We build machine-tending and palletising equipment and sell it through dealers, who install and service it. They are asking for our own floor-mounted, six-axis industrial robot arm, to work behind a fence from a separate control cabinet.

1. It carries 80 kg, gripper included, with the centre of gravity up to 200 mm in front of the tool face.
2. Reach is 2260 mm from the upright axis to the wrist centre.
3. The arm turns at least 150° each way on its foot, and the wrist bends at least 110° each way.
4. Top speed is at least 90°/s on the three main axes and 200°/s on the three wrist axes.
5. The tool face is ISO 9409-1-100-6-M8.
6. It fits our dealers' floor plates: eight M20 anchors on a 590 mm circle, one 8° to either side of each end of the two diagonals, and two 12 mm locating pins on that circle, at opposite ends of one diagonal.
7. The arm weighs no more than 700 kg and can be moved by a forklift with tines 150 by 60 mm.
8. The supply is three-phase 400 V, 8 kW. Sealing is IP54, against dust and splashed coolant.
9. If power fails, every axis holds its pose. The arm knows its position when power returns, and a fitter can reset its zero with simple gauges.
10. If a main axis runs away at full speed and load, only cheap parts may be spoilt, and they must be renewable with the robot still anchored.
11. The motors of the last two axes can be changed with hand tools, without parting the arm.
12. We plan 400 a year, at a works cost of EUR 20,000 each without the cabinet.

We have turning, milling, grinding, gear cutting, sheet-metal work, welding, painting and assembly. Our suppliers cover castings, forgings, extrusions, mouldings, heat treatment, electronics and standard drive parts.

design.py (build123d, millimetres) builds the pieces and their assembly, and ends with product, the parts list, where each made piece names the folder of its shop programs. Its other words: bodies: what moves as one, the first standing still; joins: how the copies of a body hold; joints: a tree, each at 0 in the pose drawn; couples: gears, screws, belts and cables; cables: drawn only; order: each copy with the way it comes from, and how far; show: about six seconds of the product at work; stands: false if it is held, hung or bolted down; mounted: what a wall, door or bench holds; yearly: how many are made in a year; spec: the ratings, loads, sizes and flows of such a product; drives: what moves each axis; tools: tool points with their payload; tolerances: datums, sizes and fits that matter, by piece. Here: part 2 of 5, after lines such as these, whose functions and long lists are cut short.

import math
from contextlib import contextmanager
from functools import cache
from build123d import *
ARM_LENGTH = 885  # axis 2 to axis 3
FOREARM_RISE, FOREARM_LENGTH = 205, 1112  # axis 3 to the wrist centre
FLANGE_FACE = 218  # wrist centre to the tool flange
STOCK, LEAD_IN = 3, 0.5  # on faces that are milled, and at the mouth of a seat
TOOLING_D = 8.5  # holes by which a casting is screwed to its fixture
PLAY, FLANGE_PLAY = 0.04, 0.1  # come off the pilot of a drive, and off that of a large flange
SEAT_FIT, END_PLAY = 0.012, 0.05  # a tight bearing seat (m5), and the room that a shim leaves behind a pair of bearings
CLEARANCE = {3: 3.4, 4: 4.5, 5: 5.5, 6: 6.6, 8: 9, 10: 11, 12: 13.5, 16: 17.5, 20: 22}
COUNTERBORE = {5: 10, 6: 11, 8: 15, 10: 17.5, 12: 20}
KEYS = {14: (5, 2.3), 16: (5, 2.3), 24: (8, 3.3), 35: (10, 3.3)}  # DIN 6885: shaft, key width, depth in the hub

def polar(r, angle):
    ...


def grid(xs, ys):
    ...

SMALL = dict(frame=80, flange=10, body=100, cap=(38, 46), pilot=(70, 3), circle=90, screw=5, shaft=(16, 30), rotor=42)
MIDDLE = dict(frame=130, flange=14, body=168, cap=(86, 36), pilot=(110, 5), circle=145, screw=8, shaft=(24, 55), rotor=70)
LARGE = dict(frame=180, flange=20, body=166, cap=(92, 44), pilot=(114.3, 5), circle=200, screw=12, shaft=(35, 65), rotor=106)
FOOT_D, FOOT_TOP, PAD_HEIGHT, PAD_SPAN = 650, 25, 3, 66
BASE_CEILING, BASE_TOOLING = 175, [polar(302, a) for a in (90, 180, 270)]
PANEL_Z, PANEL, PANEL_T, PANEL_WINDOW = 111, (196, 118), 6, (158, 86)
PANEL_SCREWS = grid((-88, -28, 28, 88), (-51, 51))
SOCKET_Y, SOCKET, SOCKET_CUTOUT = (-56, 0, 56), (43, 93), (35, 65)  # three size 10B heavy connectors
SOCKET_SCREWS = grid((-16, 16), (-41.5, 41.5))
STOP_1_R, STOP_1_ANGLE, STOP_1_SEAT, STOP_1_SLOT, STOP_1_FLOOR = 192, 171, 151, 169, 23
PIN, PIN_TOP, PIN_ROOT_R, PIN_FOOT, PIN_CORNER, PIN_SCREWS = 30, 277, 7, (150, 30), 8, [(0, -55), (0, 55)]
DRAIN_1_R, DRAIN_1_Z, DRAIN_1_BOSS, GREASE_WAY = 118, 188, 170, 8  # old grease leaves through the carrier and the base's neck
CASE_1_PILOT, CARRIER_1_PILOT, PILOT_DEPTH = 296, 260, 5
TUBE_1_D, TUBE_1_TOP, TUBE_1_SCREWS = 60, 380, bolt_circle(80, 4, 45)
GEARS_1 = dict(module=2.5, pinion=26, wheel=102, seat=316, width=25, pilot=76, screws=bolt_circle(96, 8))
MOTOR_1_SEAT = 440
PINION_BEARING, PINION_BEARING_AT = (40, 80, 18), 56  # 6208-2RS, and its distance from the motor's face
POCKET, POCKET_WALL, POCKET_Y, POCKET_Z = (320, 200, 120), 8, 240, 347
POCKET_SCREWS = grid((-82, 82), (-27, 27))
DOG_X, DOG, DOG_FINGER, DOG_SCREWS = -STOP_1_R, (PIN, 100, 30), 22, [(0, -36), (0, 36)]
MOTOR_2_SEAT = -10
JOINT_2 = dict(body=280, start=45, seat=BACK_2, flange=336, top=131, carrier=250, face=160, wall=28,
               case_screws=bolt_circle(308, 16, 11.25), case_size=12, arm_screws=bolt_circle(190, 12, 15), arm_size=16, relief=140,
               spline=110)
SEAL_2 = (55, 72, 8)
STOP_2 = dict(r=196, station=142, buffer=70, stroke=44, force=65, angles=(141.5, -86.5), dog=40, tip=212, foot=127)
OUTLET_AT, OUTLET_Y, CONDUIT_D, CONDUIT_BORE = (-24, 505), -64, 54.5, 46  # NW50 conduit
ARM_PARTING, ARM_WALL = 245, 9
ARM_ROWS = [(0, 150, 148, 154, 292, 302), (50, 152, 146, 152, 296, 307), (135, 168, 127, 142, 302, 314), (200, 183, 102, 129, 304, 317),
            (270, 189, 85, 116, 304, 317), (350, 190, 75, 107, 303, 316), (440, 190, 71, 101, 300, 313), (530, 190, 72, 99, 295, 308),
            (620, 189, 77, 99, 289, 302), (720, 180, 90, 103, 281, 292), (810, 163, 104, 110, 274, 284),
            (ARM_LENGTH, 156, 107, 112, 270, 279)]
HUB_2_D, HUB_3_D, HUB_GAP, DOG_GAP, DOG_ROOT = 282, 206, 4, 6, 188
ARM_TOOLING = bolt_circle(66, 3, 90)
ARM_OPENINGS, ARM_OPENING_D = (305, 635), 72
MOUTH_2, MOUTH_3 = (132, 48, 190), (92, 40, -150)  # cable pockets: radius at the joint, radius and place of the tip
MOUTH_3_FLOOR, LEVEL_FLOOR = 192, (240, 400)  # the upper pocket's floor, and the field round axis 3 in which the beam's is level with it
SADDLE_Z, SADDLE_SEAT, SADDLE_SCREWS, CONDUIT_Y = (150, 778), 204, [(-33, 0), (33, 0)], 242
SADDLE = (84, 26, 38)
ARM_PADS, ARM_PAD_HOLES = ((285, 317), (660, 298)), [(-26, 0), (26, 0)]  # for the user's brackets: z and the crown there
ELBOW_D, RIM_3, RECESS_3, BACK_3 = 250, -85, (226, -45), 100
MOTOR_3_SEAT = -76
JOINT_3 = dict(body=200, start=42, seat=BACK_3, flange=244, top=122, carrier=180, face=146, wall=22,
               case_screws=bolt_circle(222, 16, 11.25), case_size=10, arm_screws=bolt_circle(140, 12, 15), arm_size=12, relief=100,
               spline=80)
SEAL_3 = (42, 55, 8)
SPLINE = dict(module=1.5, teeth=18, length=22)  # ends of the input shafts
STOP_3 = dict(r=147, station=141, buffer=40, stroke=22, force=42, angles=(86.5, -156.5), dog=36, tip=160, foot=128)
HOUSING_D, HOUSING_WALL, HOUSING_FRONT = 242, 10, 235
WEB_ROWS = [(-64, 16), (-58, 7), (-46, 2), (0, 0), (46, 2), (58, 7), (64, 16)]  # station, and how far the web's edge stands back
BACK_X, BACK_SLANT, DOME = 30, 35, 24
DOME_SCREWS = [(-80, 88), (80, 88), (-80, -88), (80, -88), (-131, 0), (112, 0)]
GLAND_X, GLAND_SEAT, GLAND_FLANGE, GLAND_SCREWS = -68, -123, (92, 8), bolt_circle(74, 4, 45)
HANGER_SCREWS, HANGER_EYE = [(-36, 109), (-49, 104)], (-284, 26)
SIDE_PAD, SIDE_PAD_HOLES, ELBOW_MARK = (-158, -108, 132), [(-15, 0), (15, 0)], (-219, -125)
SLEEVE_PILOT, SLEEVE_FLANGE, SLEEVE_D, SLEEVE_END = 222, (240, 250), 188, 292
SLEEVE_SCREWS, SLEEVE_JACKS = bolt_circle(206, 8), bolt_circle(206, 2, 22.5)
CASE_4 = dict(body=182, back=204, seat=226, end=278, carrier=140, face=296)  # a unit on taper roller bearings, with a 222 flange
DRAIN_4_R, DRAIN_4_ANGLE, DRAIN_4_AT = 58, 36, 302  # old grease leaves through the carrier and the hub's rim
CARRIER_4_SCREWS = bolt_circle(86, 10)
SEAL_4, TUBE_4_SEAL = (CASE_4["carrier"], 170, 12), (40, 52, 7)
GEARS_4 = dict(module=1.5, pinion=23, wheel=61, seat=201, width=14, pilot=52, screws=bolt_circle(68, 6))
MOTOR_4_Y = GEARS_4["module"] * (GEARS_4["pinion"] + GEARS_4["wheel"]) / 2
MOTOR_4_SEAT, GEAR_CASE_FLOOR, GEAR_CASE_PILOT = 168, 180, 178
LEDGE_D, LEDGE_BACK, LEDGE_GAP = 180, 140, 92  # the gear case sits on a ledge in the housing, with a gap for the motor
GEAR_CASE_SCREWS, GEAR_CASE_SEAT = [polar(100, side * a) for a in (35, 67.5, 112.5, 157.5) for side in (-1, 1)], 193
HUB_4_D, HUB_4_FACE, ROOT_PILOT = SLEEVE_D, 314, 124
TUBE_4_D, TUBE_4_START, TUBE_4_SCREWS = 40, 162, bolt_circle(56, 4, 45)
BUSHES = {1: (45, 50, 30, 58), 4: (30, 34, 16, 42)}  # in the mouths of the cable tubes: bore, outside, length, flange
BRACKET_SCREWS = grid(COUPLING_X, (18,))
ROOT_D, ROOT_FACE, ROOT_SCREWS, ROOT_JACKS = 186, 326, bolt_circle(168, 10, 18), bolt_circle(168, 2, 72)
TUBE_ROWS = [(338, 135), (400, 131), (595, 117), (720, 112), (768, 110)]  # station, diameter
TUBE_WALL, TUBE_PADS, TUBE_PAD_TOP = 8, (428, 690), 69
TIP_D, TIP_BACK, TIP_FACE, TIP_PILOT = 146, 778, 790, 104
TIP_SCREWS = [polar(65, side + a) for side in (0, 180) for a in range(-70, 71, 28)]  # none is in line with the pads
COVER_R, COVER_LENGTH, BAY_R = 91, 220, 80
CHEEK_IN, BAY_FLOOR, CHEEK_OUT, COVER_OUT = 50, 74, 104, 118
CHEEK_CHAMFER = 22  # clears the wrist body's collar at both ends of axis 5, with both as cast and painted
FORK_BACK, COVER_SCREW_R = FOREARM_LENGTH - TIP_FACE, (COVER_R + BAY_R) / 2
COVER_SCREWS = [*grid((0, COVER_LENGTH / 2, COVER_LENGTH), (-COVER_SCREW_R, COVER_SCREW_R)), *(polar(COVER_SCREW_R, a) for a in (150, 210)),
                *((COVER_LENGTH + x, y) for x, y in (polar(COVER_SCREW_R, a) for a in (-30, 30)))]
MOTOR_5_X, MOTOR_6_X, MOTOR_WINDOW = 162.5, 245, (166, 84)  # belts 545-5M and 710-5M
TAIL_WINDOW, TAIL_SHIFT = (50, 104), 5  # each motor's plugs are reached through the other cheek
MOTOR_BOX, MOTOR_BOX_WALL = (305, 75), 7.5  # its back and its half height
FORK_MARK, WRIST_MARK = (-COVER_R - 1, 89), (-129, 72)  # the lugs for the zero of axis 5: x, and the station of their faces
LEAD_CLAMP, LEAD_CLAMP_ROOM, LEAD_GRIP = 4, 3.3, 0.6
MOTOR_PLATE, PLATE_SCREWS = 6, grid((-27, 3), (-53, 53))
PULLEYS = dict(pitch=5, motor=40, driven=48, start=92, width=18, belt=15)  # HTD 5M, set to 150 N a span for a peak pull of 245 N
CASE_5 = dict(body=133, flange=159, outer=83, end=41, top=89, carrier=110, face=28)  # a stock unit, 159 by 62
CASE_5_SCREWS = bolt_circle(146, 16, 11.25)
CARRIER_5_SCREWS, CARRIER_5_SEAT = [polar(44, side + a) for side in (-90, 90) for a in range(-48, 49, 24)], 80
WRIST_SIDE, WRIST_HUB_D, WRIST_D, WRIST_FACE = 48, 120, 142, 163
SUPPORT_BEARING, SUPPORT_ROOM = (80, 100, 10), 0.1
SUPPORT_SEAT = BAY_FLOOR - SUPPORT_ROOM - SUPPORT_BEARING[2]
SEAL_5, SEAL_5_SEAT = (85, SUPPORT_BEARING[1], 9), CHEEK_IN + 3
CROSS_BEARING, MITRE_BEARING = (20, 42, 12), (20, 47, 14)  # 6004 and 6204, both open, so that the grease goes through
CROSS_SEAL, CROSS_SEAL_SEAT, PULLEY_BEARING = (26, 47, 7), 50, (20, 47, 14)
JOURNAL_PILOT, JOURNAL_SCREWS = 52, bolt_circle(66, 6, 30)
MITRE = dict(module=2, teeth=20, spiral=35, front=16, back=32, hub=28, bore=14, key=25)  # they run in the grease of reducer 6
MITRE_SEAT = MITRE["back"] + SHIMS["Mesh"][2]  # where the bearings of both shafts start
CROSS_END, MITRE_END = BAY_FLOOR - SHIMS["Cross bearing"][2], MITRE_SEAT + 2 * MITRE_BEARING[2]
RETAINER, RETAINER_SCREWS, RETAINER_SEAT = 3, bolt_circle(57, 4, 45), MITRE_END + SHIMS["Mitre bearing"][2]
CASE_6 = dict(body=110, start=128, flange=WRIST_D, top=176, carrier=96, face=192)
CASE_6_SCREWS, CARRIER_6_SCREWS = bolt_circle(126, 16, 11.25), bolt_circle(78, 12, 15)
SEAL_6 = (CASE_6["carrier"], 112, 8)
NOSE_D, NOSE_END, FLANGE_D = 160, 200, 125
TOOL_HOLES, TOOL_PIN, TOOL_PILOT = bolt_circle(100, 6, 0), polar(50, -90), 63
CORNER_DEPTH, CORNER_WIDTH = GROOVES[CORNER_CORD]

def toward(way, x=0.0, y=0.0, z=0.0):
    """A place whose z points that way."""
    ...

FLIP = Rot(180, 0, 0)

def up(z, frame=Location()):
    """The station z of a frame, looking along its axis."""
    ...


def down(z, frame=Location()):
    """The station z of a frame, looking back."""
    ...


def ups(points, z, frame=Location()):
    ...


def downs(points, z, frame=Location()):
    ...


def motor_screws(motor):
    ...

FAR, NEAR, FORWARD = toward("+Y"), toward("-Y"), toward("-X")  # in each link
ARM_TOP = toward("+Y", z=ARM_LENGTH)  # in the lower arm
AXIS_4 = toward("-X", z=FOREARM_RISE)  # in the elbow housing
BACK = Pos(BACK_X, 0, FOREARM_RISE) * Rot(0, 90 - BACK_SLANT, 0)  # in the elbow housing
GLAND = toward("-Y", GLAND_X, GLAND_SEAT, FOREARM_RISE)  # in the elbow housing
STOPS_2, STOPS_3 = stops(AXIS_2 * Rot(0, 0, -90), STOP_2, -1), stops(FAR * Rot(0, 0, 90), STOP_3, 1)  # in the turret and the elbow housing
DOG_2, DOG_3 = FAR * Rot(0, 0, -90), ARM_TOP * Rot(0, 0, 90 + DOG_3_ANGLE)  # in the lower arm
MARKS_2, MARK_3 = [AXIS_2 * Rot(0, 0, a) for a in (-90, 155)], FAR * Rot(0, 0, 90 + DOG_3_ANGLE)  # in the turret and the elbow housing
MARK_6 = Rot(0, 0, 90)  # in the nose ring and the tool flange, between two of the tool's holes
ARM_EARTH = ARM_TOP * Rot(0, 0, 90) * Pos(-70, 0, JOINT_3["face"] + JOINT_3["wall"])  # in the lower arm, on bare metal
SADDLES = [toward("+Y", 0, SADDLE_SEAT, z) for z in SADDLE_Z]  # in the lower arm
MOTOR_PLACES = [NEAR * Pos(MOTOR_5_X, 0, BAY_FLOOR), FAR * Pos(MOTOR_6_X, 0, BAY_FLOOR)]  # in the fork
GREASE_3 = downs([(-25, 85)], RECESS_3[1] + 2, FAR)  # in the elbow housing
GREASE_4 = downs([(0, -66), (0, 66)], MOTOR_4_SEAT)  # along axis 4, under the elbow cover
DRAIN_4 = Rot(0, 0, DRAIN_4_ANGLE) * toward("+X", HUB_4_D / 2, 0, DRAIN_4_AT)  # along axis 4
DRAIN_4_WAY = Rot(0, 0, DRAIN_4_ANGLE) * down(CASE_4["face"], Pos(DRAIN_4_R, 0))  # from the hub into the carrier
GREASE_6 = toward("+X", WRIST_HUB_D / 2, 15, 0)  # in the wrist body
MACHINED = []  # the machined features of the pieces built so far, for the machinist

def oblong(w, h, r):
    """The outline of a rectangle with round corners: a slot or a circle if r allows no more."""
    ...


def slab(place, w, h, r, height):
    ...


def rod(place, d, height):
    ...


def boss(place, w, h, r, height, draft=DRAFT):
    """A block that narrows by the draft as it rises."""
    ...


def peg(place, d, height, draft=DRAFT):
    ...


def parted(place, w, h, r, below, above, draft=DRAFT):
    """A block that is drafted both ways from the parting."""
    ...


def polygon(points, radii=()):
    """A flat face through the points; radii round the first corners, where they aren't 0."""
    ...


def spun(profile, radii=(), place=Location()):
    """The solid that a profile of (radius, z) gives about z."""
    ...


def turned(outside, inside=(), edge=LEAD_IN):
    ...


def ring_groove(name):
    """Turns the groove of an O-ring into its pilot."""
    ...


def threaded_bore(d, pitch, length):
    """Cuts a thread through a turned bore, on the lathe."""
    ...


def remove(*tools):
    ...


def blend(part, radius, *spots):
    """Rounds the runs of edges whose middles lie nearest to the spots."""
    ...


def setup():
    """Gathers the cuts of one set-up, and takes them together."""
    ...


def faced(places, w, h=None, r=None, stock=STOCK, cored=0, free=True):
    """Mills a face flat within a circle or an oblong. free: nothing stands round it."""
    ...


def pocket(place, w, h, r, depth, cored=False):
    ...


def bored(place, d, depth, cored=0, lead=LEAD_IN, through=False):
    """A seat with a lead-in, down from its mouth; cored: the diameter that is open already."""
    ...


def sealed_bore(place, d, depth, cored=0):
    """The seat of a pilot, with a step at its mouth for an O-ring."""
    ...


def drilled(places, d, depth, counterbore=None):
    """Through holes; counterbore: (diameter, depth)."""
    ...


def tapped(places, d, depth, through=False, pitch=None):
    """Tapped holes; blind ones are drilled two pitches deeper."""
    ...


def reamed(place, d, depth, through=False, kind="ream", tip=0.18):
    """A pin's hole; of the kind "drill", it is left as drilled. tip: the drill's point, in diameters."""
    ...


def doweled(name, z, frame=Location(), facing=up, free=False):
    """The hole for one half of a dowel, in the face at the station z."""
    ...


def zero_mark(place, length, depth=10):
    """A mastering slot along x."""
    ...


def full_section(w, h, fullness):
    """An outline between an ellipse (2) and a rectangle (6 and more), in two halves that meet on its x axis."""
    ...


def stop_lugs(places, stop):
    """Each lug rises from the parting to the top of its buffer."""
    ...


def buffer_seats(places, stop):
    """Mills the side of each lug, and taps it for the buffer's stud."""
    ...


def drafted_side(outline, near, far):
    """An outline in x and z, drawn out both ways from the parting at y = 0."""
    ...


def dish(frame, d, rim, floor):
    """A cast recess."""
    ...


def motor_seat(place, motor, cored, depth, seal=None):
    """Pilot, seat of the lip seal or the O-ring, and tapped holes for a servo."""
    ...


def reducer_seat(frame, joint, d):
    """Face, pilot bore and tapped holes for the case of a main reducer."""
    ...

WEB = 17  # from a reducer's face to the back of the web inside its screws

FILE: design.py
def arm_section(z, inner, narrow, wide, edge, crown, wall=0):
    """The lower arm's section: a flat inner face, sides that slope out to the parting, and a crowned outer face."""
    outer = wide - (edge - ARM_PARTING) * math.tan(math.radians(2.5))
    right = [(narrow - wall, inner + wall), (wide - wall, ARM_PARTING), (outer - wall, edge - wall)]
    points = [*right, (0, crown - wall + 2), *[(-x, y) for x, y in right[::-1]]]
    return Pos(0, 0, z) * polygon(points, (10, 0, 12, 400, 12, 0, 10))


def cable_mouth(frame, mouth, floor, grow=0.0, top=340):
    """A pear-shaped pocket in the lower arm's outer face, from the joint toward the beam."""
    def pear(y):
        r, tip = (size + grow + (y - floor) * 0.02 for size in mouth[:2])
        way = -90 if mouth[2] > 0 else 90
        side = math.degrees(math.acos((r - tip) / abs(mouth[2])))
        centre = Vector(0, -mouth[2])
        big, small = [Vector(*polar(r, way + a)) for a in (side, 180, -side)], [centre + Vector(*polar(tip, way + a))
                                                                                for a in (-side, 0, side)]
        return up(y, frame) * Wire([Edge.make_three_point_arc(*big), Edge.make_line(big[2], small[0]), Edge.make_three_point_arc(*small),
                                    Edge.make_line(small[2], big[0])])
    return Solid.make_loft([pear(floor), pear(top)], True)


@cache
def lower_arm_outside():
    sections = [arm_section(*row) for row in ARM_ROWS]
    with BuildPart() as arm:
        loft(sections)
        for section, z, turn in ((sections[0], 0, 180), (sections[-1], ARM_LENGTH, -180)):
            half = section & (Pos(200, 250, z) * Face.make_rect(400, 400))
            add(Solid.revolve(half.face(), 180, Axis((0, 0, z), (0, turn, 0))))
        for frame, joint, d in ((FAR, JOINT_2, HUB_2_D), (ARM_TOP, JOINT_3, HUB_3_D)):
            start = joint["top"] + HUB_GAP - STOCK
            add(spun([(0, start), (d / 2, start), (d / 2 + 2, 205), (0, 205)], place=frame))
            remove(dish(frame, joint["carrier"] - 2 * STOCK + 2, start, joint["face"] - STOCK),
                   dish(frame, joint["relief"], start, joint["face"] + 6))
        add([boss(toward("+Y", 0, y - 12, z), 84, 28, 14, 12 + PAD_HEIGHT) for z, y in ARM_PADS])
        blend(arm, 5, (0, 158, ARM_LENGTH + HUB_3_D / 2), (0, 170, ARM_LENGTH - HUB_3_D / 2))
        blend(arm, 2, *((0, y - 2, z + 14) for z, y in ARM_PADS))
        # the dogs that meet the buffers of axes 2 and 3 grow out of the hubs
        for frame, joint, d, stop in ((DOG_2, JOINT_2, HUB_2_D, STOP_2), (DOG_3, JOINT_3, HUB_3_D, STOP_3)):
            root, tip, clear = d / 2 - 10, stop["tip"], joint["top"] + DOG_GAP
            dog = boss(down(DOG_ROOT, frame * Pos((root + tip) / 2, 0)), tip - root, stop["dog"], 6, DOG_ROOT - stop["foot"])
            add(dog - peg(up(clear - 20, frame), joint["flange"] + 12, 20, 3) if stop["foot"] < clear else dog)
    return arm.part


@cache
def lower_arm_room():
    with BuildPart() as room:
        loft([arm_section(*row, ARM_WALL) for row in ARM_ROWS[2:-1]])
        # the beam's inner wall thickens into the upper hub, whose rim is thus closed all round
        remove(slab(down(MOUTH_3_FLOOR, ARM_TOP), *LEVEL_FLOOR, ARM_WALL, MOUTH_3_FLOOR - JOINT_3["face"]))
        add(cable_mouth(FAR, MOUTH_2, 198))
        add(cable_mouth(ARM_TOP, MOUTH_3, MOUTH_3_FLOOR))
        for frame, joint, d in ((FAR, JOINT_2, 2 * MOUTH_2[0] - 16), (ARM_TOP, JOINT_3, 2 * MOUTH_3[0] - 6)):
            floor, centre = joint["face"] + joint["wall"] + STOCK, joint["relief"] / 2
            add(spun([(0, joint["face"] + WEB), (centre - 6, joint["face"] + WEB), (centre, floor), (d / 2, floor), (d / 2, floor + 40),
                      (0, floor + 40)], (0, 4, 0, 3), frame))
        remove(*(peg(up(-50, p), 26, 50 + STOCK, 3) for saddle in SADDLES for p in ups(SADDLE_SCREWS, 0, saddle)))
        add([rod(toward("-Y", 0, 215, z), ARM_OPENING_D, 50) for z in ARM_OPENINGS])
    return room.part


def make_lower_arm():
    with BuildPart() as arm:
        add(lower_arm_outside())
        remove(lower_arm_room())
        with setup():
            for frame, joint, d, mouth in ((FAR, JOINT_2, HUB_2_D, 2 * MOUTH_2[0] - 28), (ARM_TOP, JOINT_3, HUB_3_D, 2 * MOUTH_3[0] - 24)):
                hub, floor = joint["top"] + HUB_GAP, joint["face"] + joint["wall"]
                faced([down(hub, frame)], d + 6, cored=joint["carrier"] - 2 * STOCK, free=False)
                faced([down(joint["face"], frame)], joint["carrier"] - 8, cored=joint["relief"] - 4, free=False)
                bored(down(hub, frame), joint["carrier"], joint["face"] - hub, joint["carrier"] - 2 * STOCK - 4, 1)
                drilled(downs(ARM_TOOLING, joint["face"] + 6, frame), TOOLING_D, WEB - 6)
                drilled([down(joint["face"] + 6, frame)], 20, WEB - 6)  # for the carrier's grease plug
                drilled(downs(joint["arm_screws"], joint["face"], frame), CLEARANCE[joint["arm_size"]], joint["wall"])
                faced([up(floor, frame)], mouth, cored=joint["relief"] - 6, free=False)
            doweled("carrier 2", JOINT_2["face"], FAR, down, free=True)
            doweled("carrier 3", JOINT_3["face"], ARM_TOP, down, free=True)
            for frame, stop in ((DOG_2, STOP_2), (DOG_3, STOP_3)):
                zero_mark(down(stop["foot"], frame * Pos(stop["tip"], 0)), 16)
            tapped([down(STOP_2["foot"], DOG_2 * Pos(STOP_2["r"] - 6, 0))], 8, 14)  # for the mastering gauge
            posts = [p for saddle in SADDLES for p in ups(SADDLE_SCREWS, 0, saddle)]
            faced(posts, 22, free=False)
            tapped(posts, 6, 12)
            tapped([ARM_EARTH], 5, 10)
            tapped([p for z, y in ARM_PADS for p in ups(ARM_PAD_HOLES, PAD_HEIGHT, toward("+Y", 0, y, z))], 6, 17, through=True)
    return arm.part


def elbow_side(inset):
    """The drum round axis 3, with its back rising to the upper housing."""
    r = ELBOW_D / 2 - inset
    front, bottom, back = (Vector(*polar(r, a)) for a in (112, 230, 352))
    corners = [back, Vector(126 - inset, 70), Vector(60, 165 - inset), Vector(front.X + 4, 165 - inset), front]
    return Wire([Edge.make_three_point_arc(front, bottom, back), *(Edge.make_line(a, b) for a, b in zip(corners, corners[1:]))])


def elbow_web(inset):
    """The web under the front of the upper housing; y runs down."""
    front = 8 - HOUSING_FRONT
    return polygon([(-92 + inset, 76 - inset), (front + inset, -93 - inset / 2), (front + inset, -165), (-40, -165), (-40, 0)]).outer_wire()


@cache
def elbow_outside():
    with BuildPart() as elbow:
        barrel = rod(up(-200, AXIS_4), HOUSING_D, 200 + HOUSING_FRONT + STOCK)
        add(barrel)
        add(drafted_side(elbow_side, RIM_3, BACK_3 + STOCK))
        add(Solid.make_loft([up(y, FAR) * elbow_web(inset) for y, inset in WEB_ROWS], True))
        remove(slab(up(STOCK, BACK), 420, 400, 5, 300))
        remove(dish(FAR, RECESS_3[0], RIM_3, RECESS_3[1]) - barrel)
        add(boss(down(RECESS_3[1] + 1, FAR), 144, 144, 16, RECESS_3[1] + 1 - MOTOR_3_SEAT + STOCK, 3))
        lightening = [up(y, NEAR) * polygon([(-128 - e, 22 + 3 * e), (-108 - e, 80 - e), (-178 + 3 * e, 86 - e)], (9, 9, 9)).outer_wire()
                      for y, e in ((70, 0), (12, 2))]
        remove(Solid.make_loft(lightening, True) - barrel)
        # boss for the gland, pads and zero mark
        add(peg(up(-30, GLAND), GLAND_FLANGE[0] + 6, 30 + STOCK))
        top, pads = FOREARM_RISE + HOUSING_D / 2, ((-138, 52, 24), (-205, 62, 14))
        add([parted(toward("+Y", x, 0, top + 3), length, 28, 3, half, half) for x, length, half in pads])
        add(boss(up(-15, toward("-Y", *ELBOW_MARK, FOREARM_RISE)), 26, 36, 5, 15))
        add(boss(up(-38, toward("-Y", *SIDE_PAD)), 50, 20, 10, 38))
        # blends: the drum's rim, the motor's pad, the barrel on the drum, the web, the pads on top
        blend(elbow, 3, (-RECESS_3[0] / 2, RIM_3, 0))
        blend(elbow, 4, (72, RECESS_3[1], 0))
        blend(elbow, 5, (0, -78, RECESS_3[0] / 2))
        blend(elbow, 6, *((-110, y, 56) for y in (-64, 64)))
        blend(elbow, 3, *((x, side * half, top) for x, _, half in pads for side in (-1, 1)))
        # the lugs for the buffers, tied to the drum by ribs, and the one for the zero of axis 3
        add(stop_lugs(STOPS_3, STOP_3))
        add([boss(lug * Pos(-22, side * 10) * Rot(0, 0, side * 29), 76, 44, 4, BACK_3 - 2, 1.2) for lug, side, _ in STOPS_3])
        add(boss(MARK_3 * Pos(ELBOW_D / 2 + 2, 0), 22, 24, 4, BACK_3 + STOCK))
    return elbow.part


@cache
def elbow_room():
    """The room of motor 4, and that of reducer 3."""
    inner = HOUSING_D - 2 * HOUSING_WALL
    cored = JOINT_3["body"] / 2 - STOCK
    with BuildPart() as room:
        ledge, bore = MOTOR_4_SEAT + STOCK, SLEEVE_PILOT / 2 - STOCK
        add(spun([(0, -200), (inner / 2, -200), (inner / 2, LEDGE_BACK - 12), (LEDGE_D / 2, LEDGE_BACK), (LEDGE_D / 2, ledge), (bore, ledge),
                  (bore, 270), (0, 270)], (0, 0, 6, 4), AXIS_4))
        add(rod(up(LEDGE_BACK - 20, AXIS_4), inner + 2, ledge - LEDGE_BACK + 19) & slab(AXIS_4 * Pos(100, 0), 80, LEDGE_GAP, 6, ledge))
        remove(rod(up(-150, FAR), ELBOW_D, 300), slab(up(20, BACK), 500, 400, 5, 300))
        remove(*(spun([(0, -30), (11, -18), (11, 30), (0, 30)], place=p) for p in ups(DOME_SCREWS, 0, BACK)))
        remove(slab(BACK * Pos(145, 0, -22), 80, 240, 5, 60), *(slab(lug * Pos(0, side * 22, 88), 56, 56, 8, 40) for lug, side, _ in STOPS_3[1:]))
        remove(rod(up(-22, GLAND), GLAND_FLANGE[0], 30))
        add(rod(up(-40, GLAND), 44, 60))
        web = [(-113, 5), (-143, 5), (-200, 78), (-120, 78), (-120, 125), (-85, 125)]  # its hollow stays clear of the ledge
        add(Solid.extrude(up(2, NEAR) * polygon(web, [6] * 6), (0, 54, 0)))
        add(spun([(0, -100), (23, -100), (23, -50), (48, -50), (60, -30), (cored, -30), (cored, 130), (0, 130)], (0, 0, 0, 8, 8, 8), FAR))
    return room.part


def make_elbow_housing():
    with BuildPart() as elbow:
        add(elbow_outside())
        remove(elbow_room())
        with setup():
            reducer_seat(FAR, JOINT_3, ELBOW_D)
            doweled("case 3", BACK_3, FAR)
            faced([down(MOTOR_3_SEAT, FAR)], 150, 150, 18, free=False)
            motor_seat(down(MOTOR_3_SEAT, FAR), MIDDLE, 46, 18, SEAL_3)
            faced(GREASE_3, 22, stock=2, free=False)
            tapped(GREASE_3, 10, 15, through=True, pitch=1)
            buffer_seats(STOPS_3, STOP_3)
            zero_mark(MARK_3 * Pos(ELBOW_D / 2 + 11, 0, BACK_3 + STOCK), 16)
            zero_mark(toward("-Y", *ELBOW_MARK, FOREARM_RISE), 36, 3)
            tapped(ups(SIDE_PAD_HOLES, 0, toward("-Y", *SIDE_PAD)), 6, 10)
            faced([GLAND], GLAND_FLANGE[0] + 10, cored=44, free=False)
            tapped(ups(GLAND_SCREWS, 0, GLAND), 5, 12)
            front = up(HOUSING_FRONT, AXIS_4)
            faced([front], HOUSING_D + 40, cored=SLEEVE_PILOT - 2 * STOCK)
            bored(front, SLEEVE_PILOT, HOUSING_FRONT - MOTOR_4_SEAT, LEDGE_D, 1)
            tapped(ups(GEAR_CASE_SCREWS, MOTOR_4_SEAT, AXIS_4), 10, 23)
            doweled("gear case", MOTOR_4_SEAT, AXIS_4)
            faced([BACK], 400, 270, 10)
            tapped(ups(DOME_SCREWS, 0, BACK), 5, 12)
    return elbow.part


def dome_outline(inset, z):
    across = HOUSING_D / 2 - inset
    along = HOUSING_D / 2 / math.cos(math.radians(BACK_SLANT)) - inset
    return Pos(0, 0, z) * Wire([Edge.make_ellipse(along, across)])


@cache
def elbow_cover_outside():
    with BuildPart() as cover:
        loft([Face(Pos(lean, 0, 0) * dome_outline(inset, z))
              for z, inset, lean in ((-STOCK, 0, 0), (6, 1, 0), (14, 5, 1), (20, 14, 2), (DOME, 32, 3))])
    return cover.part


def elbow_cover_room():
    """The hollow under the dome; a boss stands in it for the screw that lies inside the rim."""
    room = Solid.make_loft([dome_outline(inset, z) for z, inset in ((-STOCK - 1, 28), (10, 31), (DOME - 6, 42))])
    return room - boss(down(DOME, Pos(DOME_SCREWS[-1][0] + 10, 0)), 44, 24, 12, DOME + STOCK + 2, 3)


def make_elbow_cover():
    with BuildPart() as cover:
        add(elbow_cover_outside())
        remove(elbow_cover_room())
        faced([down(0)], 310, 256, 10)
        drilled(ups(DOME_SCREWS, DOME), CLEARANCE[5], DOME, (COUNTERBORE[5], DOME - 10))
    return cover.part


@cache
def forearm_tube_outside():
    start, end = HUB_4_FACE - PILOT_DEPTH - STOCK, TIP_FACE + PILOT_DEPTH + STOCK
    with BuildPart() as tube:
        root = [(0, start), (ROOT_PILOT / 2 + STOCK, start), (ROOT_PILOT / 2 + STOCK, HUB_4_FACE - STOCK), (ROOT_D / 2, HUB_4_FACE - STOCK),
                (ROOT_D / 2, ROOT_FACE + 1.5), (76, ROOT_FACE + 2.5)]
        tip = [(57, TIP_BACK - 2.5), (TIP_D / 2, TIP_BACK - 1.5), (TIP_D / 2, TIP_FACE + STOCK), (TIP_PILOT / 2 + STOCK, TIP_FACE + STOCK),
               (TIP_PILOT / 2 + STOCK, end), (0, end)]
        add(spun([*root, *((d / 2, s) for s, d in TUBE_ROWS), *tip], [0] * 5 + [4, 10, 500, 500, 500, 6], FORWARD))
        add([boss(Pos(-s, 0, 45), 54, 30, 4, TUBE_PAD_TOP - 45, 3) for s in TUBE_PADS])
        blend(tube, 3, *((-s, 14, z) for s, z in zip(TUBE_PADS, (63, 55))))
    return tube.part


@cache
def forearm_tube_room():
    rows = [(280, 104), (HUB_4_FACE + 8, 104), *((s + 8, d - 2 * TUBE_WALL) for s, d in TUBE_ROWS[:-1]), (TIP_BACK, 88), (810, 88)]
    with BuildPart() as room:
        add(spun([(0, rows[0][0]), *((d / 2, s) for s, d in rows), (0, rows[-1][0])], place=FORWARD))
    return room.part


def spigot(place, d, height, outer):
    """Mills a flange's face, and leaves a pilot standing on it."""
    MACHINED.append(dict(kind="spigot", place=place, d=d, height=height, outer=outer))
    top = height + STOCK + 1
    remove(spun([(0, height), (d / 2 - LEAD_IN, height), (d / 2, height - LEAD_IN), (d / 2, 0), (outer / 2, 0), (outer / 2, top), (0, top)],
                place=place))


def back_faced(place, d, outer, width=5):
    """Cuts the seat of the screws' heads behind a flange, with a disc cutter."""
    MACHINED.append(dict(kind="back face", place=place, d=d, outer=outer, width=width))
    remove(spun([(d / 2, 0), (d / 2, -width), (outer / 2 + 1, -width), (outer / 2 + 1, 0)], place=place))


def make_forearm_tube():
    with BuildPart() as tube:
        add(forearm_tube_outside())
        remove(forearm_tube_room())
        spigot(down(HUB_4_FACE, FORWARD), ROOT_PILOT - FLANGE_PLAY, PILOT_DEPTH, ROOT_D + 4)
        back_faced(down(ROOT_FACE, FORWARD), 151, ROOT_D)
        drilled(downs(ROOT_SCREWS, HUB_4_FACE, FORWARD), CLEARANCE[8], ROOT_FACE - HUB_4_FACE)
        tapped(downs(ROOT_JACKS, HUB_4_FACE, FORWARD), 6, ROOT_FACE - HUB_4_FACE, through=True)  # to push the tube off its pilot
        spigot(up(TIP_FACE, FORWARD), TIP_PILOT - FLANGE_PLAY, PILOT_DEPTH, TIP_D + 4)
        back_faced(up(TIP_BACK, FORWARD), 113, TIP_D)
        drilled(ups(TIP_SCREWS, TIP_FACE, FORWARD), CLEARANCE[8], TIP_FACE - TIP_BACK)
        doweled("root", HUB_4_FACE, FORWARD, down, free=True)
        doweled("tip", TIP_FACE, FORWARD, free=True)
    return tube.part


def cover_outline(r, z=0.0):
    """The oval of the wrist covers, with its front end round the wrist centre."""
    return Pos(COVER_LENGTH / 2, 0, z) * oblong(COVER_LENGTH + 2 * r, 2 * r, r)


@cache
def fork_outside():
    back, high = MOTOR_BOX
    with BuildPart() as fork:
        for side in (NEAR, FAR):
            # each cheek is chamfered inside, where the wrist body swings over it
            add(side * Solid.make_loft([cover_outline(r, y)
                                        for r, y in ((COVER_R - CHEEK_CHAMFER, CHEEK_IN), (COVER_R, CHEEK_IN + CHEEK_CHAMFER),
                                                     (COVER_R, CHEEK_OUT + STOCK))], True))
            add(spun([(0, CHEEK_IN), (COVER_R + 1, CHEEK_IN), (COVER_R + 1, 72), (COVER_R - 2, 74), (0, 74)], (0, 2), side))
        # the motor box between them: its front slopes back
        side = [(113, -36), (148, -high), (back, -high), (back, high), (148, high), (113, 36), (112, 0)]
        add(Solid.extrude(up(-CHEEK_IN - 7, NEAR) * polygon(side, (8, 12, 30, 30, 12, 8)), (0, -2 * CHEEK_IN - 14, 0)))
        add(rod(toward("+X", 262), TIP_D, FORK_BACK + STOCK - 262))
        add(parted(Pos(FORK_MARK[0], 9 - FORK_MARK[1]), 18, 18, 2, 9, 9, 3))
        blend(fork, 4, *((267, y, z) for y, z in grid((-54, 54), (-60, 60))))
    return fork.part


@cache
def fork_room():
    back, high = (size - MOTOR_BOX_WALL for size in MOTOR_BOX)
    with BuildPart() as room:
        side = [(119.5, -33), (150, -high), (back, -high), (back, high), (150, high), (119.5, 33)]
        add(Solid.extrude(up(-CHEEK_IN + 2, NEAR) * polygon(side, (6, 8, 22, 22, 8, 6)), (0, -2 * CHEEK_IN + 4, 0)))
        add(spun([(0, 276), (52, 276), (52, 299), (44, 306), (44, 380), (0, 380)], place=toward("+X")))
        add(slab(toward("+Y", (MOTOR_5_X + MOTOR_6_X) / 2, -90, 0), MOTOR_WINDOW[0] - 6, MOTOR_WINDOW[1] - 6, 12, 180))
        for side, bore in ((NEAR, CASE_5["body"]), (FAR, SEAL_5[1] - 6)):
            add(side * Solid.extrude(Face(cover_outline(BAY_R - STOCK, BAY_FLOOR + STOCK)), (0, 0, 50)))
            add(rod(up(CHEEK_IN - 5, side), bore - 2 * STOCK, 40))
    return room.part


def make_fork():
    with BuildPart() as fork:
        add(fork_outside())
        remove(fork_room())
        with setup():
            web = BAY_FLOOR - CHEEK_IN
            for side, motor, tail in zip((NEAR, FAR), MOTOR_PLACES, (MOTOR_6_X, MOTOR_5_X)):
                middle = side * Pos(COVER_LENGTH / 2, 0, CHEEK_OUT)
                faced([middle], COVER_LENGTH + 2 * COVER_R + 8, 2 * COVER_R + 8, COVER_R + 4)
                pocket(middle, COVER_LENGTH + 2 * BAY_R, 2 * BAY_R, BAY_R, CHEEK_OUT - BAY_FLOOR, cored=True)
                pocket(side * Pos((MOTOR_5_X + MOTOR_6_X) / 2, 0, BAY_FLOOR), *MOTOR_WINDOW, 12, web + 2.5, cored=True)
                pocket(side * Pos(tail + TAIL_SHIFT, 0, BAY_FLOOR), *TAIL_WINDOW, 12, web + 2.5)
                tapped(ups(COVER_SCREWS, CHEEK_OUT, side), 5, 12)
                tapped(ups(PLATE_SCREWS, 0, motor), 5, 12)
            bored(up(BAY_FLOOR, NEAR), CASE_5["body"], web, CASE_5["body"] - 2 * STOCK, through=True)
            tapped(ups(CASE_5_SCREWS, BAY_FLOOR, NEAR), 6, 18)
            zero_mark(NEAR * Pos(FORK_MARK[0] - 6, 0, FORK_MARK[1]), 12, 5)
            bored(up(BAY_FLOOR, FAR), SEAL_5[1], BAY_FLOOR - SEAL_5_SEAT, SEAL_5[1] - 12)
            bored(up(SEAL_5_SEAT, FAR), SEAL_5[1] - 6, SEAL_5_SEAT - CHEEK_IN, SEAL_5[1] - 12, 0, through=True)
            back = toward("+X", FORK_BACK)
            faced([back], TIP_D + 6, cored=88)
            bored(back, TIP_PILOT, PILOT_DEPTH + LEAD_CLAMP_ROOM, 88)
            tapped(ups(TIP_SCREWS, 0, back), 8, 19)
            doweled("tip", -FORK_BACK, FORWARD, down)
    return fork.part


COVER_RIM, COVER_HEIGHT = 5, COVER_OUT - CHEEK_OUT - 1


@cache
def wrist_cover_outside():
    with BuildPart() as cover:
        add(Solid.make_loft([cover_outline(COVER_R, -2), cover_outline(COVER_R - 0.3, COVER_RIM)], True))
        add(Solid.make_loft([cover_outline(BAY_R - 0.5, COVER_RIM - 1), cover_outline(BAY_R - 1.5, COVER_HEIGHT)], True))
        fillet(cover.edges().group_by(Axis.Z)[-1], 4)
    return cover.part

def wrist_cover_room():
    room = Solid.make_loft([cover_outline(BAY_R - 5, -3), cover_outline(BAY_R - 7, COVER_HEIGHT - 4.5)], True)
    return room.fillet(2.5, room.edges().group_by(Axis.Z)[-1])


def make_wrist_cover():
    with BuildPart() as cover:
        add(wrist_cover_outside())
        remove(wrist_cover_room())
        faced([Pos(COVER_LENGTH / 2, 0, 0) * FLIP], COVER_LENGTH + 2 * COVER_R + 8, 2 * COVER_R + 8, COVER_R + 4, stock=2)
        drilled(ups(COVER_SCREWS, COVER_RIM), CLEARANCE[5], COVER_RIM, (11, 1))
    return cover.part


@cache
def wrist_body_outside():
    side, hub = WRIST_SIDE + STOCK, WRIST_HUB_D / 2
    with BuildPart() as wrist:
        add(spun([(0, -side), (hub, -side), (hub, 24), (COVER_R, 32), (COVER_R, side), (0, side)], (0, 0, 5, 3), NEAR))
        # the neck swells into the nose: station, width, height, fullness
        neck = [(10, 90, 112, 2.8), (50, 92, 116, 2.8), (80, 92, 118, 2.7), (97, 95, 120, 2.5), (112, 107, 126, 2.2), (129, 138, 139, 2)]
        add(Solid.make_loft([up(s, FORWARD) * full_section(w, h, n) for s, w, h, n in neck]))
        add(spun([(0, 127), (WRIST_D / 2, 127), (WRIST_D / 2, WRIST_FACE + STOCK), (0, WRIST_FACE + STOCK)], (0, 3), FORWARD))
        add(parted(Pos(WRIST_MARK[0], 10 - WRIST_MARK[1]), 18, 20, 2, 8, 8, 3))
        blend(wrist, 4, *((-84, -44, z) for z in (-25, 25)))
    return wrist.part


@cache
def wrist_body_room():
    cored = CASE_6["body"] / 2 - STOCK
    with BuildPart() as room:
        add(spun([(0, -16), (19, -16), (19, 63), (32, 63), (32, 100), (cored, 124), (cored, 200), (0, 200)], (0, 10), FORWARD))
        add(rod(up(10, FAR), JOURNAL_PILOT - 2 * STOCK, 70))
        add(spun([(0, 2), (49, 2), (49, 27), (0, 27)], (0, 8, 8), FAR) - rod(up(18, FORWARD), 140, 60))
    return room.part


def make_wrist_body():
    floor = CASE_5["end"] - 1.5
    with BuildPart() as wrist:
        add(wrist_body_outside())
        remove(wrist_body_room())
        with setup():
            faced([up(WRIST_SIDE, NEAR)], 2 * COVER_R + 4, free=False)
            bored(up(WRIST_SIDE, NEAR), CASE_5["body"] + 4, WRIST_SIDE - floor)
            bored(up(floor, NEAR), CASE_5["carrier"], floor - CASE_5["face"])
            tapped(ups(CARRIER_5_SCREWS, CASE_5["face"], NEAR), 10, 21)
            zero_mark(NEAR * Pos(WRIST_MARK[0] + 4, 0, WRIST_MARK[1]), 18, 5)
            doweled("carrier 5", CASE_5["face"], NEAR)
            faced([up(WRIST_SIDE, FAR)], WRIST_HUB_D + 6, cored=JOURNAL_PILOT - 2 * STOCK, free=False)
            bored(up(WRIST_SIDE, FAR), JOURNAL_PILOT, WRIST_SIDE - 8, JOURNAL_PILOT - 2 * STOCK)
            tapped(ups(JOURNAL_SCREWS, WRIST_SIDE, FAR), 6, 15)
            tapped([GREASE_6], 10, 12, through=True, pitch=1)
            front = up(WRIST_FACE, FORWARD)
            faced([front], WRIST_D + 6, cored=CASE_6["body"] - 2 * STOCK)
            bored(front, CASE_6["body"], WRIST_FACE - CASE_6["start"] + 2, CASE_6["body"] - 2 * STOCK)
            tapped(ups(CASE_6_SCREWS, 0, front), 6, 15)
            doweled("case 6", WRIST_FACE, FORWARD)
            bored(up(108, FORWARD), 70, 108 - RETAINER_SEAT, 38, 0)
            bored(up(RETAINER_SEAT, FORWARD), MITRE_BEARING[1], RETAINER_SEAT - MITRE_SEAT + END_PLAY, 38)
            bored(up(MITRE_SEAT - END_PLAY, FORWARD), 44, MITRE_SEAT - 8, 38, 0)
            tapped(ups(RETAINER_SCREWS, RETAINER_SEAT, FORWARD), 4, 10)
    return wrist.part


# ================================================================ gears and shafts
BACKLASH, SPLINE_PLAY = 0.025, 0.08  # in modules, off each tooth of a gear, and of a spline that takes up its motor's offset


def flank(module, teeth, backlash, over=0.0):
    """Points (radius, angle from the middle of the tooth) up one flank of a 20 degree involute."""
    pitch = module * teeth / 2
    base, root = pitch * math.cos(math.radians(20)), pitch - 1.25 * module
    involute = lambda r: math.tan(a := math.acos(min(base / r, 1))) - a
    half = (math.pi * module / 2 - backlash) / (2 * pitch) + involute(pitch)
    start, tip = max(root + 0.4 * module, base), pitch + module * (1 + over)
    foot = start * (half - involute(start))
    fillet = [(r, min((foot + wider * module) / r, 0.97 * math.pi / teeth)) for rise, wider in ((0, 0.38), (0.1, 0.15), (0.4, 0))
              for r in [root + rise * module]]
    return fillet + [(r, half - involute(r)) for k in range(5) for r in [start + (tip - start) * k / 4]]


def gear_face(module, teeth, backlash, over=0.0):
    points, edges = flank(module, teeth, backlash, over), []
    for k in range(teeth):
        at = lambda r, a: Vector(*polar(r, math.degrees(a) + 360 * (k + 0.5) / teeth))
        for side in ([at(r, -a) for r, a in points], [at(r, a) for r, a in points]):
            edges += [Edge.make_three_point_arc(*side[:3]), Edge.make_three_point_arc(*side[3::2])]
            edges += [Edge.make_line(*side[2:4])] if (side[2] - side[3]).length > 1e-6 else []
        (root, foot), (tip, top) = points[0], points[-1]
        edges += [Edge.make_line(at(tip, -top), at(tip, top)), Edge.make_line(at(root, foot), at(root, 2 * math.pi / teeth - foot))]
    return Face(Wire(edges))


def hobbed(module, teeth, start, end, play=BACKLASH):
    MACHINED.append(dict(kind="teeth", module=module, teeth=teeth, start=start, end=end, backlash=play * module))
    gaps = Face(Wire.make_circle(module * (teeth / 2 + 2)), [gear_face(module, teeth, play * module, 0.1).outer_wire()])
    remove(Solid.extrude(up(start - 1) * gaps, (0, 0, end - start + 2)))


def keyway(shaft, start, end):
    width, depth = KEYS[shaft]
    MACHINED.append(dict(kind="keyway", width=width, to=shaft / 2 + depth, start=start, end=end))
    remove(Solid.make_box(shaft / 2 + depth, width, end - start, Plane((0, -width / 2, start))))


def relief(d, start, end):
    """A groove at the end of a bore, where the keyway and the grinding wheel run out."""
    MACHINED.append(dict(kind="relief", d=d, start=start, end=end))
    remove(rod(up(start), d, end - start))


def tip_d(module, teeth):
    return module * (teeth + 2)


def mesh_turn(teeth):
    """Turns a gear so that a tooth points along its x, where a gap lies as cut."""
    return Rot(0, 0, 180 / teeth)


SHAFT_START, RELIEF, DRAW_SCREW = 7, 11, 8  # a hub starts 7 from its motor's face
PINION_1_END = MOTOR_1_SEAT - GEARS_1["seat"] + 2
SHAFT_2_END, SHAFT_3_END = JOINT_2["spline"] - MOTOR_2_SEAT, JOINT_3["spline"] - MOTOR_3_SEAT
DRAW_SEATS = {1: 111, 2: 111, 3: 141}  # where the heads of the draw screws bear


def input_shaft(motor, steps, module, teeth, width, end, seat, play):
    """A toothed shaft that is keyed on a motor, and drawn against the end of its shaft. steps: each diameter, and where it starts."""
    d, length = motor["shaft"]
    steps = [*steps, (tip_d(module, teeth), end - width), (0, end)]
    with BuildPart() as shaft:
        turned([(size, start, stop) for (size, start), (_, stop) in zip(steps, steps[1:])],
               [(d, SHAFT_START, length), (CLEARANCE[DRAW_SCREW], length, seat), (COUNTERBORE[DRAW_SCREW], seat, end)])
        relief(d + 2 * KEYS[d][1] + 1, length - RELIEF, length)
        keyway(d, SHAFT_START, length - RELIEF)
        hobbed(module, teeth, end - width, end, play)
    return shaft.part


def make_axis_1_pinion():
    bore, _, width = PINION_BEARING
    steps = [(bore - 1, SHAFT_START), (bore + SEAT_FIT, PINION_BEARING_AT), (bore + 8, PINION_BEARING_AT + width)]
    return input_shaft(MIDDLE, steps, GEARS_1["module"], GEARS_1["pinion"], GEARS_1["width"] + 4, PINION_1_END, DRAW_SEATS[1], BACKLASH)


def splined_shaft(motor, seal, end, seat):
    return input_shaft(motor, [(seal[0], SHAFT_START), (23, motor["shaft"][1] + 10)], *SPLINE.values(), end, seat, SPLINE_PLAY)


def make_axis_2_input_shaft():
    return splined_shaft(LARGE, SEAL_2, SHAFT_2_END, DRAW_SEATS[2])


def make_axis_3_input_shaft():
    return splined_shaft(MIDDLE, SEAL_3, SHAFT_3_END, DRAW_SEATS[3])


WEB_1 = 14


def make_axis_1_centre_gear():
    gears = GEARS_1
    with BuildPart() as gear:
        turned([(tip_d(gears["module"], gears["wheel"]), 0, gears["width"])], [(gears["pilot"], 0, WEB_1), (215, WEB_1, gears["width"])])
        drilled(ups(gears["screws"], WEB_1), CLEARANCE[6], WEB_1)
        hobbed(gears["module"], gears["wheel"], 0, gears["width"])
    return gear.part


def make_axis_4_centre_gear():
    gears = GEARS_4
    with BuildPart() as gear:
        turned([(tip_d(gears["module"], gears["wheel"]), 0, gears["width"])], [(gears["pilot"], 0, gears["width"])])
        drilled(ups(gears["screws"], gears["width"]), CLEARANCE[5], gears["width"])
        hobbed(gears["module"], gears["wheel"], 0, gears["width"])
    return gear.part


SHAFT_SHOULDER, SHAFT_CLAMP = 5, SMALL["shaft"][1] + 1  # a wheel on a small motor is clamped between these


def make_axis_4_pinion():
    gears, d = GEARS_4, SMALL["shaft"][0]
    start = SHAFT_CLAMP - gears["width"] - 1
    with BuildPart() as pinion:
        turned([(27, SHAFT_SHOULDER, start), (tip_d(gears["module"], gears["pinion"]), start, SHAFT_CLAMP)],
               [(d, SHAFT_SHOULDER, SHAFT_CLAMP)])
        keyway(d, SHAFT_SHOULDER, SHAFT_CLAMP)
        hobbed(gears["module"], gears["pinion"], start, SHAFT_CLAMP)
    return pinion.part


COLLAR_D = 26
SEAL_TRACK = (CROSS_SEAL[0], MITRE_SEAT + CROSS_BEARING[2], CROSS_END - PULLEY_BEARING[2])  # the cross shaft's collar, hardened and ground
SPLINE_6 = dict(module=1, teeth=18, start=CASE_6["start"] + 2, end=CASE_6["start"] + 18)
SHAFT_END = BAY_FLOOR + SMALL["shaft"][1]
KEY, KEY_AT, END_THREAD = (5, 5, 10), 97.5, (5, 12)  # DIN 6885 A, and the thread in a shaft's end


def key_place(d, at):
    """The mouth of a keyseat."""
    return toward("+X", d / 2, 0, at)


def keyseat(d, at):
    pocket(key_place(d, at), KEY[0], KEY[2], KEY[0] / 2, KEY[1] - 2)


def mitre_end(bearing, end):
    """The steps of a shaft under a mitre gear and the bearing behind it. The gear is clamped against its shim and that bearing."""
    shoulder = MITRE["back"] + 0.3
    return [(MITRE["bore"] - 0.02, MITRE["front"] + 1, shoulder), (bearing[0] + SEAT_FIT, shoulder, end)]


def make_cross_shaft():
    d, (_, start, end) = SMALL["shaft"][0], SEAL_TRACK
    with BuildPart() as shaft:
        turned([*mitre_end(CROSS_BEARING, start), SEAL_TRACK, (PULLEY_BEARING[0] + SEAT_FIT, end, CROSS_END - 0.5),
                (d - 0.02, CROSS_END - 0.5, SHAFT_END)], edge=0.3)
        tapped([up(SHAFT_END), down(MITRE["front"] + 1)], *END_THREAD)
        keyseat(d, KEY_AT)
        keyseat(MITRE["bore"], MITRE["key"])
    return shaft.part


def make_axis_6_input_shaft():
    spline = SPLINE_6
    with BuildPart() as shaft:
        turned([*mitre_end(MITRE_BEARING, MITRE_END), (COLLAR_D, MITRE_END, MITRE_END + 6), (15, MITRE_END + 6, spline["start"]),
                (tip_d(spline["module"], spline["teeth"]), spline["start"], spline["end"])], edge=0.3)
        tapped([down(MITRE["front"] + 1)], *END_THREAD)
        keyseat(MITRE["bore"], MITRE["key"])
        hobbed(*spline.values(), SPLINE_PLAY)
    return shaft.part


def make_pulley_spacer():
    with BuildPart() as spacer:
        length = PULLEYS["start"] - 1 - CROSS_END
        turned([(COLLAR_D, 0, length)], [(SMALL["shaft"][0] + 0.2, 0, length)])
    return spacer.part


# ================================================================ turned housings
def make_axis_1_cable_tube():
    start = BASE_CEILING - 6
    with BuildPart() as tube:
        turned([(94, start, BASE_CEILING), (TUBE_1_D - PLAY, BASE_CEILING, TUBE_1_TOP)], [(BUSHES[1][1], start, TUBE_1_TOP)], 1)
        ring_groove("Axis 1 tube")
        drilled(downs(TUBE_1_SCREWS, start), CLEARANCE[6], 6)
    return tube.part


HUB_4_FLOOR = HUB_4_FACE - PILOT_DEPTH - 1


def make_axis_4_cable_tube():
    end = HUB_4_FLOOR + 4
    with BuildPart() as tube:
        turned([(TUBE_4_D - PLAY, TUBE_4_START, HUB_4_FLOOR), (68, HUB_4_FLOOR, end)], [(BUSHES[4][1], TUBE_4_START, end)], 0.8)
        ring_groove("Axis 4 tube")
        drilled(ups(TUBE_4_SCREWS, end), CLEARANCE[4], 4)
    return tube.part


def make_sleeve():
    """Clamps the flange of reducer 4 on the gear case, and carries the output seal. Its flange stays 1 clear of the housing."""
    (flange, face), seat, back, step = SLEEVE_FLANGE, CASE_4["seat"], HOUSING_FRONT + 1, CASE_4["end"] + 1
    with BuildPart() as sleeve:
        turned([(SLEEVE_PILOT - FLANGE_PLAY, seat, back), (flange, back, face), (SLEEVE_D, face, SLEEVE_END)],
               [(CASE_4["body"], seat, step), (SEAL_4[1], step, SLEEVE_END)], 1)
        ring_groove("Sleeve")
        drilled(ups(SLEEVE_SCREWS, face), CLEARANCE[10], face - seat)
        tapped(ups(SLEEVE_JACKS, face), 8, face - seat, through=True)  # to push the sleeve off its pilot
        tapped(ups(HANGER_SCREWS, face), 5, 10)
        zero_mark(Pos(-SLEEVE_D / 2, 0, SLEEVE_END), 10)
    return sleeve.part


MOTOR_4 = Pos(MOTOR_4_Y, 0, MOTOR_4_SEAT) * Rot(0, 0, -90)  # along axis 4


def make_gear_case():
    back, floor, plate = CASE_4["back"], GEAR_CASE_FLOOR, GEAR_CASE_FLOOR - MOTOR_4_SEAT
    seal, end = floor - TUBE_4_SEAL[2], back + 6.5
    with BuildPart() as case:
        turned([(SLEEVE_PILOT - FLANGE_PLAY, MOTOR_4_SEAT, back), (GEAR_CASE_PILOT - PLAY, back, end)],
               [(TUBE_4_D + 4, MOTOR_4_SEAT, seal), (TUBE_4_SEAL[1], seal, floor), (GEAR_CASE_PILOT - 8, floor, end)])
        ring_groove("Gear case")
        drilled(ups(GEAR_CASE_SCREWS, back), CLEARANCE[10], back - MOTOR_4_SEAT, (COUNTERBORE[10], back - GEAR_CASE_SEAT))
        tapped(ups(SLEEVE_SCREWS, back), 10, 22)
        doweled("gear case", MOTOR_4_SEAT, facing=down, free=True)
        sealed_bore(down(0, MOTOR_4), SMALL["pilot"][0], 4)
        bored(down(4, MOTOR_4), 41, plate - 4, lead=0, through=True)
        tapped(downs(motor_screws(SMALL), 0, MOTOR_4) + downs(BRACKET_SCREWS, MOTOR_4_SEAT), 5, 8.5)  # blind: the grease lies behind them
        tapped(GREASE_4, 10, plate, through=True, pitch=1)
    return case.part


def make_forearm_hub():
    start, face = SLEEVE_END + 1, CASE_4["face"]
    with BuildPart() as hub:
        turned([(HUB_4_D, start, HUB_4_FACE)],
               [(CASE_4["carrier"], start, face), (TUBE_4_D + 1, face, HUB_4_FLOOR), (ROOT_PILOT, HUB_4_FLOOR, HUB_4_FACE)])
        drilled(ups(CARRIER_4_SCREWS, HUB_4_FLOOR), CLEARANCE[8], HUB_4_FLOOR - face)
        tapped(ups(TUBE_4_SCREWS, HUB_4_FLOOR), 4, HUB_4_FLOOR - face, through=True)
        tapped(ups(ROOT_SCREWS, HUB_4_FACE), 8, HUB_4_FACE - start, through=True)
        doweled("carrier 4", face, facing=down, free=True)
        doweled("root", HUB_4_FACE)
        reamed(DRAIN_4_WAY, GREASE_WAY - 1, DRAIN_4_AT - face + 1, kind="drill", tip=0.3)
        reamed(DRAIN_4, GREASE_WAY - 2, HUB_4_D / 2 - DRAIN_4_R, kind="drill")
        tapped([DRAIN_4], 10, 11, pitch=1)
        zero_mark(Pos(-HUB_4_D / 2, 0, HUB_4_FACE), 10, HUB_4_FACE - start)
    return hub.part


GLAND_HUB, GLAND_THREAD, GLAND_PITCH = 18, 40, 1.5  # without the gland, the bore of 38.5 passes each plug beside the other five leads


def make_gland_flange():
    d, thickness = GLAND_FLANGE
    with BuildPart() as flange:
        turned([(d, 0, thickness), (56, thickness, GLAND_HUB)], [(GLAND_THREAD - GLAND_PITCH, 0, GLAND_HUB)], 1)
        threaded_bore(GLAND_THREAD, GLAND_PITCH, GLAND_HUB)
        drilled(ups(GLAND_SCREWS, thickness), CLEARANCE[5], thickness)
    return flange.part


JOURNAL_TRACKS = [(SEAL_5[0], WRIST_SIDE, SUPPORT_SEAT), (SUPPORT_BEARING[0] + SEAT_FIT, SUPPORT_SEAT, BAY_FLOOR)]  # both are ground


def make_journal():
    start, shoulder = MITRE_SEAT - 3, MITRE_SEAT - END_PLAY
    with BuildPart() as journal:
        turned([(JOURNAL_PILOT - PLAY, start, WRIST_SIDE), *JOURNAL_TRACKS],
               [(37, start, shoulder), (CROSS_BEARING[1], shoulder, CROSS_SEAL_SEAT), (PULLEY_BEARING[1], CROSS_SEAL_SEAT, BAY_FLOOR)], 0.8)
        ring_groove("Journal")
        drilled(ups(JOURNAL_SCREWS, BAY_FLOOR), CLEARANCE[6], BAY_FLOOR - WRIST_SIDE)
    return journal.part


NOSE_SEAT, FLANGE_SEAT = NOSE_END - 8, FLANGE_FACE - 8  # where the screws' heads bear


def make_nose_ring():
    start = CASE_6["top"]
    seal = start + 3 + SEAL_6[2]
    with BuildPart() as nose:
        turned([(NOSE_D, start, NOSE_END)],
               [(SEAL_6[1] + 2 * CORNER_WIDTH, start, start + CORNER_DEPTH), (SEAL_6[1], start + CORNER_DEPTH, seal),
                (106, seal, NOSE_END)])
        drilled(ups(CASE_6_SCREWS, NOSE_END), CLEARANCE[6], NOSE_END - start, (COUNTERBORE[6], NOSE_END - NOSE_SEAT))
        zero_mark(MARK_6 * Pos(NOSE_D / 2, 0, NOSE_END), 14)
    return nose.part


def make_tool_flange():
    face, start = FLANGE_FACE, CASE_6["face"] - 4
    with BuildPart() as flange:
        turned([(104, start, NOSE_END + 1), (FLANGE_D, NOSE_END + 1, face)],
               [(CASE_6["carrier"], start, CASE_6["face"]), (36, CASE_6["face"], face - 6), (TOOL_PILOT, face - 6, face)])
        drilled(ups(CARRIER_6_SCREWS, face), CLEARANCE[6], face - CASE_6["face"], (COUNTERBORE[6], face - FLANGE_SEAT))
        tapped(ups(TOOL_HOLES, face), 8, 12)
        reamed(Pos(*TOOL_PIN, face), 8, 10)
        doweled("carrier 6", CASE_6["face"], facing=down, free=True)
        zero_mark(MARK_6 * Pos(FLANGE_D / 2, 0, face), 14)
    return flange.part


# ================================================================ milled and sawn pieces
def make_stop_pin():
    """A square pin on a foot; the foot's corners are cut off, to clear those of its pocket."""
    (length, foot), height = PIN_FOOT, PIN_TOP - STOP_1_SEAT
    wide, high = (length - PIN) / 2 + 10, height - foot + 10
    with BuildPart() as pin:
        with BuildSketch(Plane.XY.offset(-1)):
            RectangleRounded(PIN, length, 2)
        extrude(amount=1 + height)
        faced([down(0)], PIN + 24, length + 24, 10, stock=1)
        flanks = [toward(way, x, side * (PIN + wide) / 2, foot + high / 2) for way, x in (("+X", -0.5), ("-X", 0.5)) for side in (-1, 1)]
        faced(flanks, wide, high, PIN_ROOT_R, stock=PIN / 2 + 0.5, free=False)
        corners = [Pos(u * (PIN - PIN_CORNER) / 2, v * (length - PIN_CORNER) / 2) * Rot(0, 0, math.degrees(math.atan2(v, u))) * Pos(11, 0)
                   for u, v in grid((-1, 1), (-1, 1))]
        faced([down(foot + 1, corner) for corner in corners], 22, 36, 10, stock=foot + 1, free=False)
        drilled(downs(PIN_SCREWS, 0), CLEARANCE[16], foot)
    return pin.part


def make_stop_dog():
    """The flanks of its finger lean, so that each meets the stop pin flat."""
    (thickness, width, height), length, lean = DOG, DOG_FINGER, 180 - STOP_1_ANGLE
    half = (STOP_1_R * math.sin(math.radians(lean)) - PIN / 2) / math.cos(math.radians(lean))
    with BuildPart() as dog:
        with BuildSketch(Plane.XY.offset(-1)):
            RectangleRounded(thickness, width, 2)
        extrude(amount=1 + height + length)
        faced([down(0)], thickness + 24, width + 24, 10, stock=1)
        flanks = [Pos(0, side * half, height) * Rot(0, 0, -side * lean) * Pos(0, side * width / 4) for side in (-1, 1)]
        faced(flanks, thickness + 36, width / 2, 10, stock=length, free=False)
        drilled(ups(DOG_SCREWS, height), CLEARANCE[12], height, (COUNTERBORE[12], 13))
    return dog.part


def make_conduit_clamp():
    """Half of a split clamp; two halves shut round the conduit."""
    length, width, height = SADDLE
    with BuildPart() as clamp:
        with BuildSketch(Plane.XY):
            with Locations((0, height / 2)):
                RectangleRounded(length, height, 2)
        extrude(amount=width)
        bored(Pos(0, height, width), CONDUIT_D - 1, width, lead=1, through=True)
        drilled([toward("-Y", x, 0, width / 2) for x, _ in SADDLE_SCREWS], CLEARANCE[6], height)
    return clamp.part


POCKET_CORNER = 14


def make_forklift_pocket():
    length, width, height = POCKET
    with BuildPart() as tube:
        with BuildSketch(Plane.YZ):
            with Locations((0, width / 2)):
                RectangleRounded(height, width, POCKET_CORNER)
                RectangleRounded(height - 2 * POCKET_WALL, width - 2 * POCKET_WALL, POCKET_CORNER - POCKET_WALL, mode=Mode.SUBTRACT)
        extrude(amount=length / 2, both=True)
        drilled(downs(POCKET_SCREWS, 0), CLEARANCE[12], POCKET_WALL)
        drilled(ups(POCKET_SCREWS, width), 25, POCKET_WALL)  # for the screws and the key
    return tube.part


# ================================================================ pieces cut from sheet
def blank(outline, thickness, windows=(), holes=(), d=CLEARANCE[5]):
    """A flat blank with its windows and screw holes."""
    face = Face(outline, [*windows, *(Pos(x, y) * Wire.make_circle(d / 2) for x, y in holes)])
    MACHINED.append(dict(kind="blank", face=face, thickness=thickness))
    extrude(face, thickness, dir=(0, 0, 1))


SOCKETS = [Pos(x, 0, PANEL_T) for x in SOCKET_Y]  # on the connector plate
COVER_EARTH = down(0, Pos(45, 0)) * Rot(0, 0, 180)  # inside the turret cover, on bare metal


def make_connector_plate():
    with BuildPart() as plate:
        blank(oblong(*PANEL, 6), PANEL_T, [Pos(p.position.X, 0) * oblong(*SOCKET_CUTOUT, 3) for p in SOCKETS], PANEL_SCREWS)
        tapped([p for socket in SOCKETS for p in ups(SOCKET_SCREWS, 0, socket)], 4, PANEL_T, through=True)
    return plate.part


STANDOFF_D = 4.2
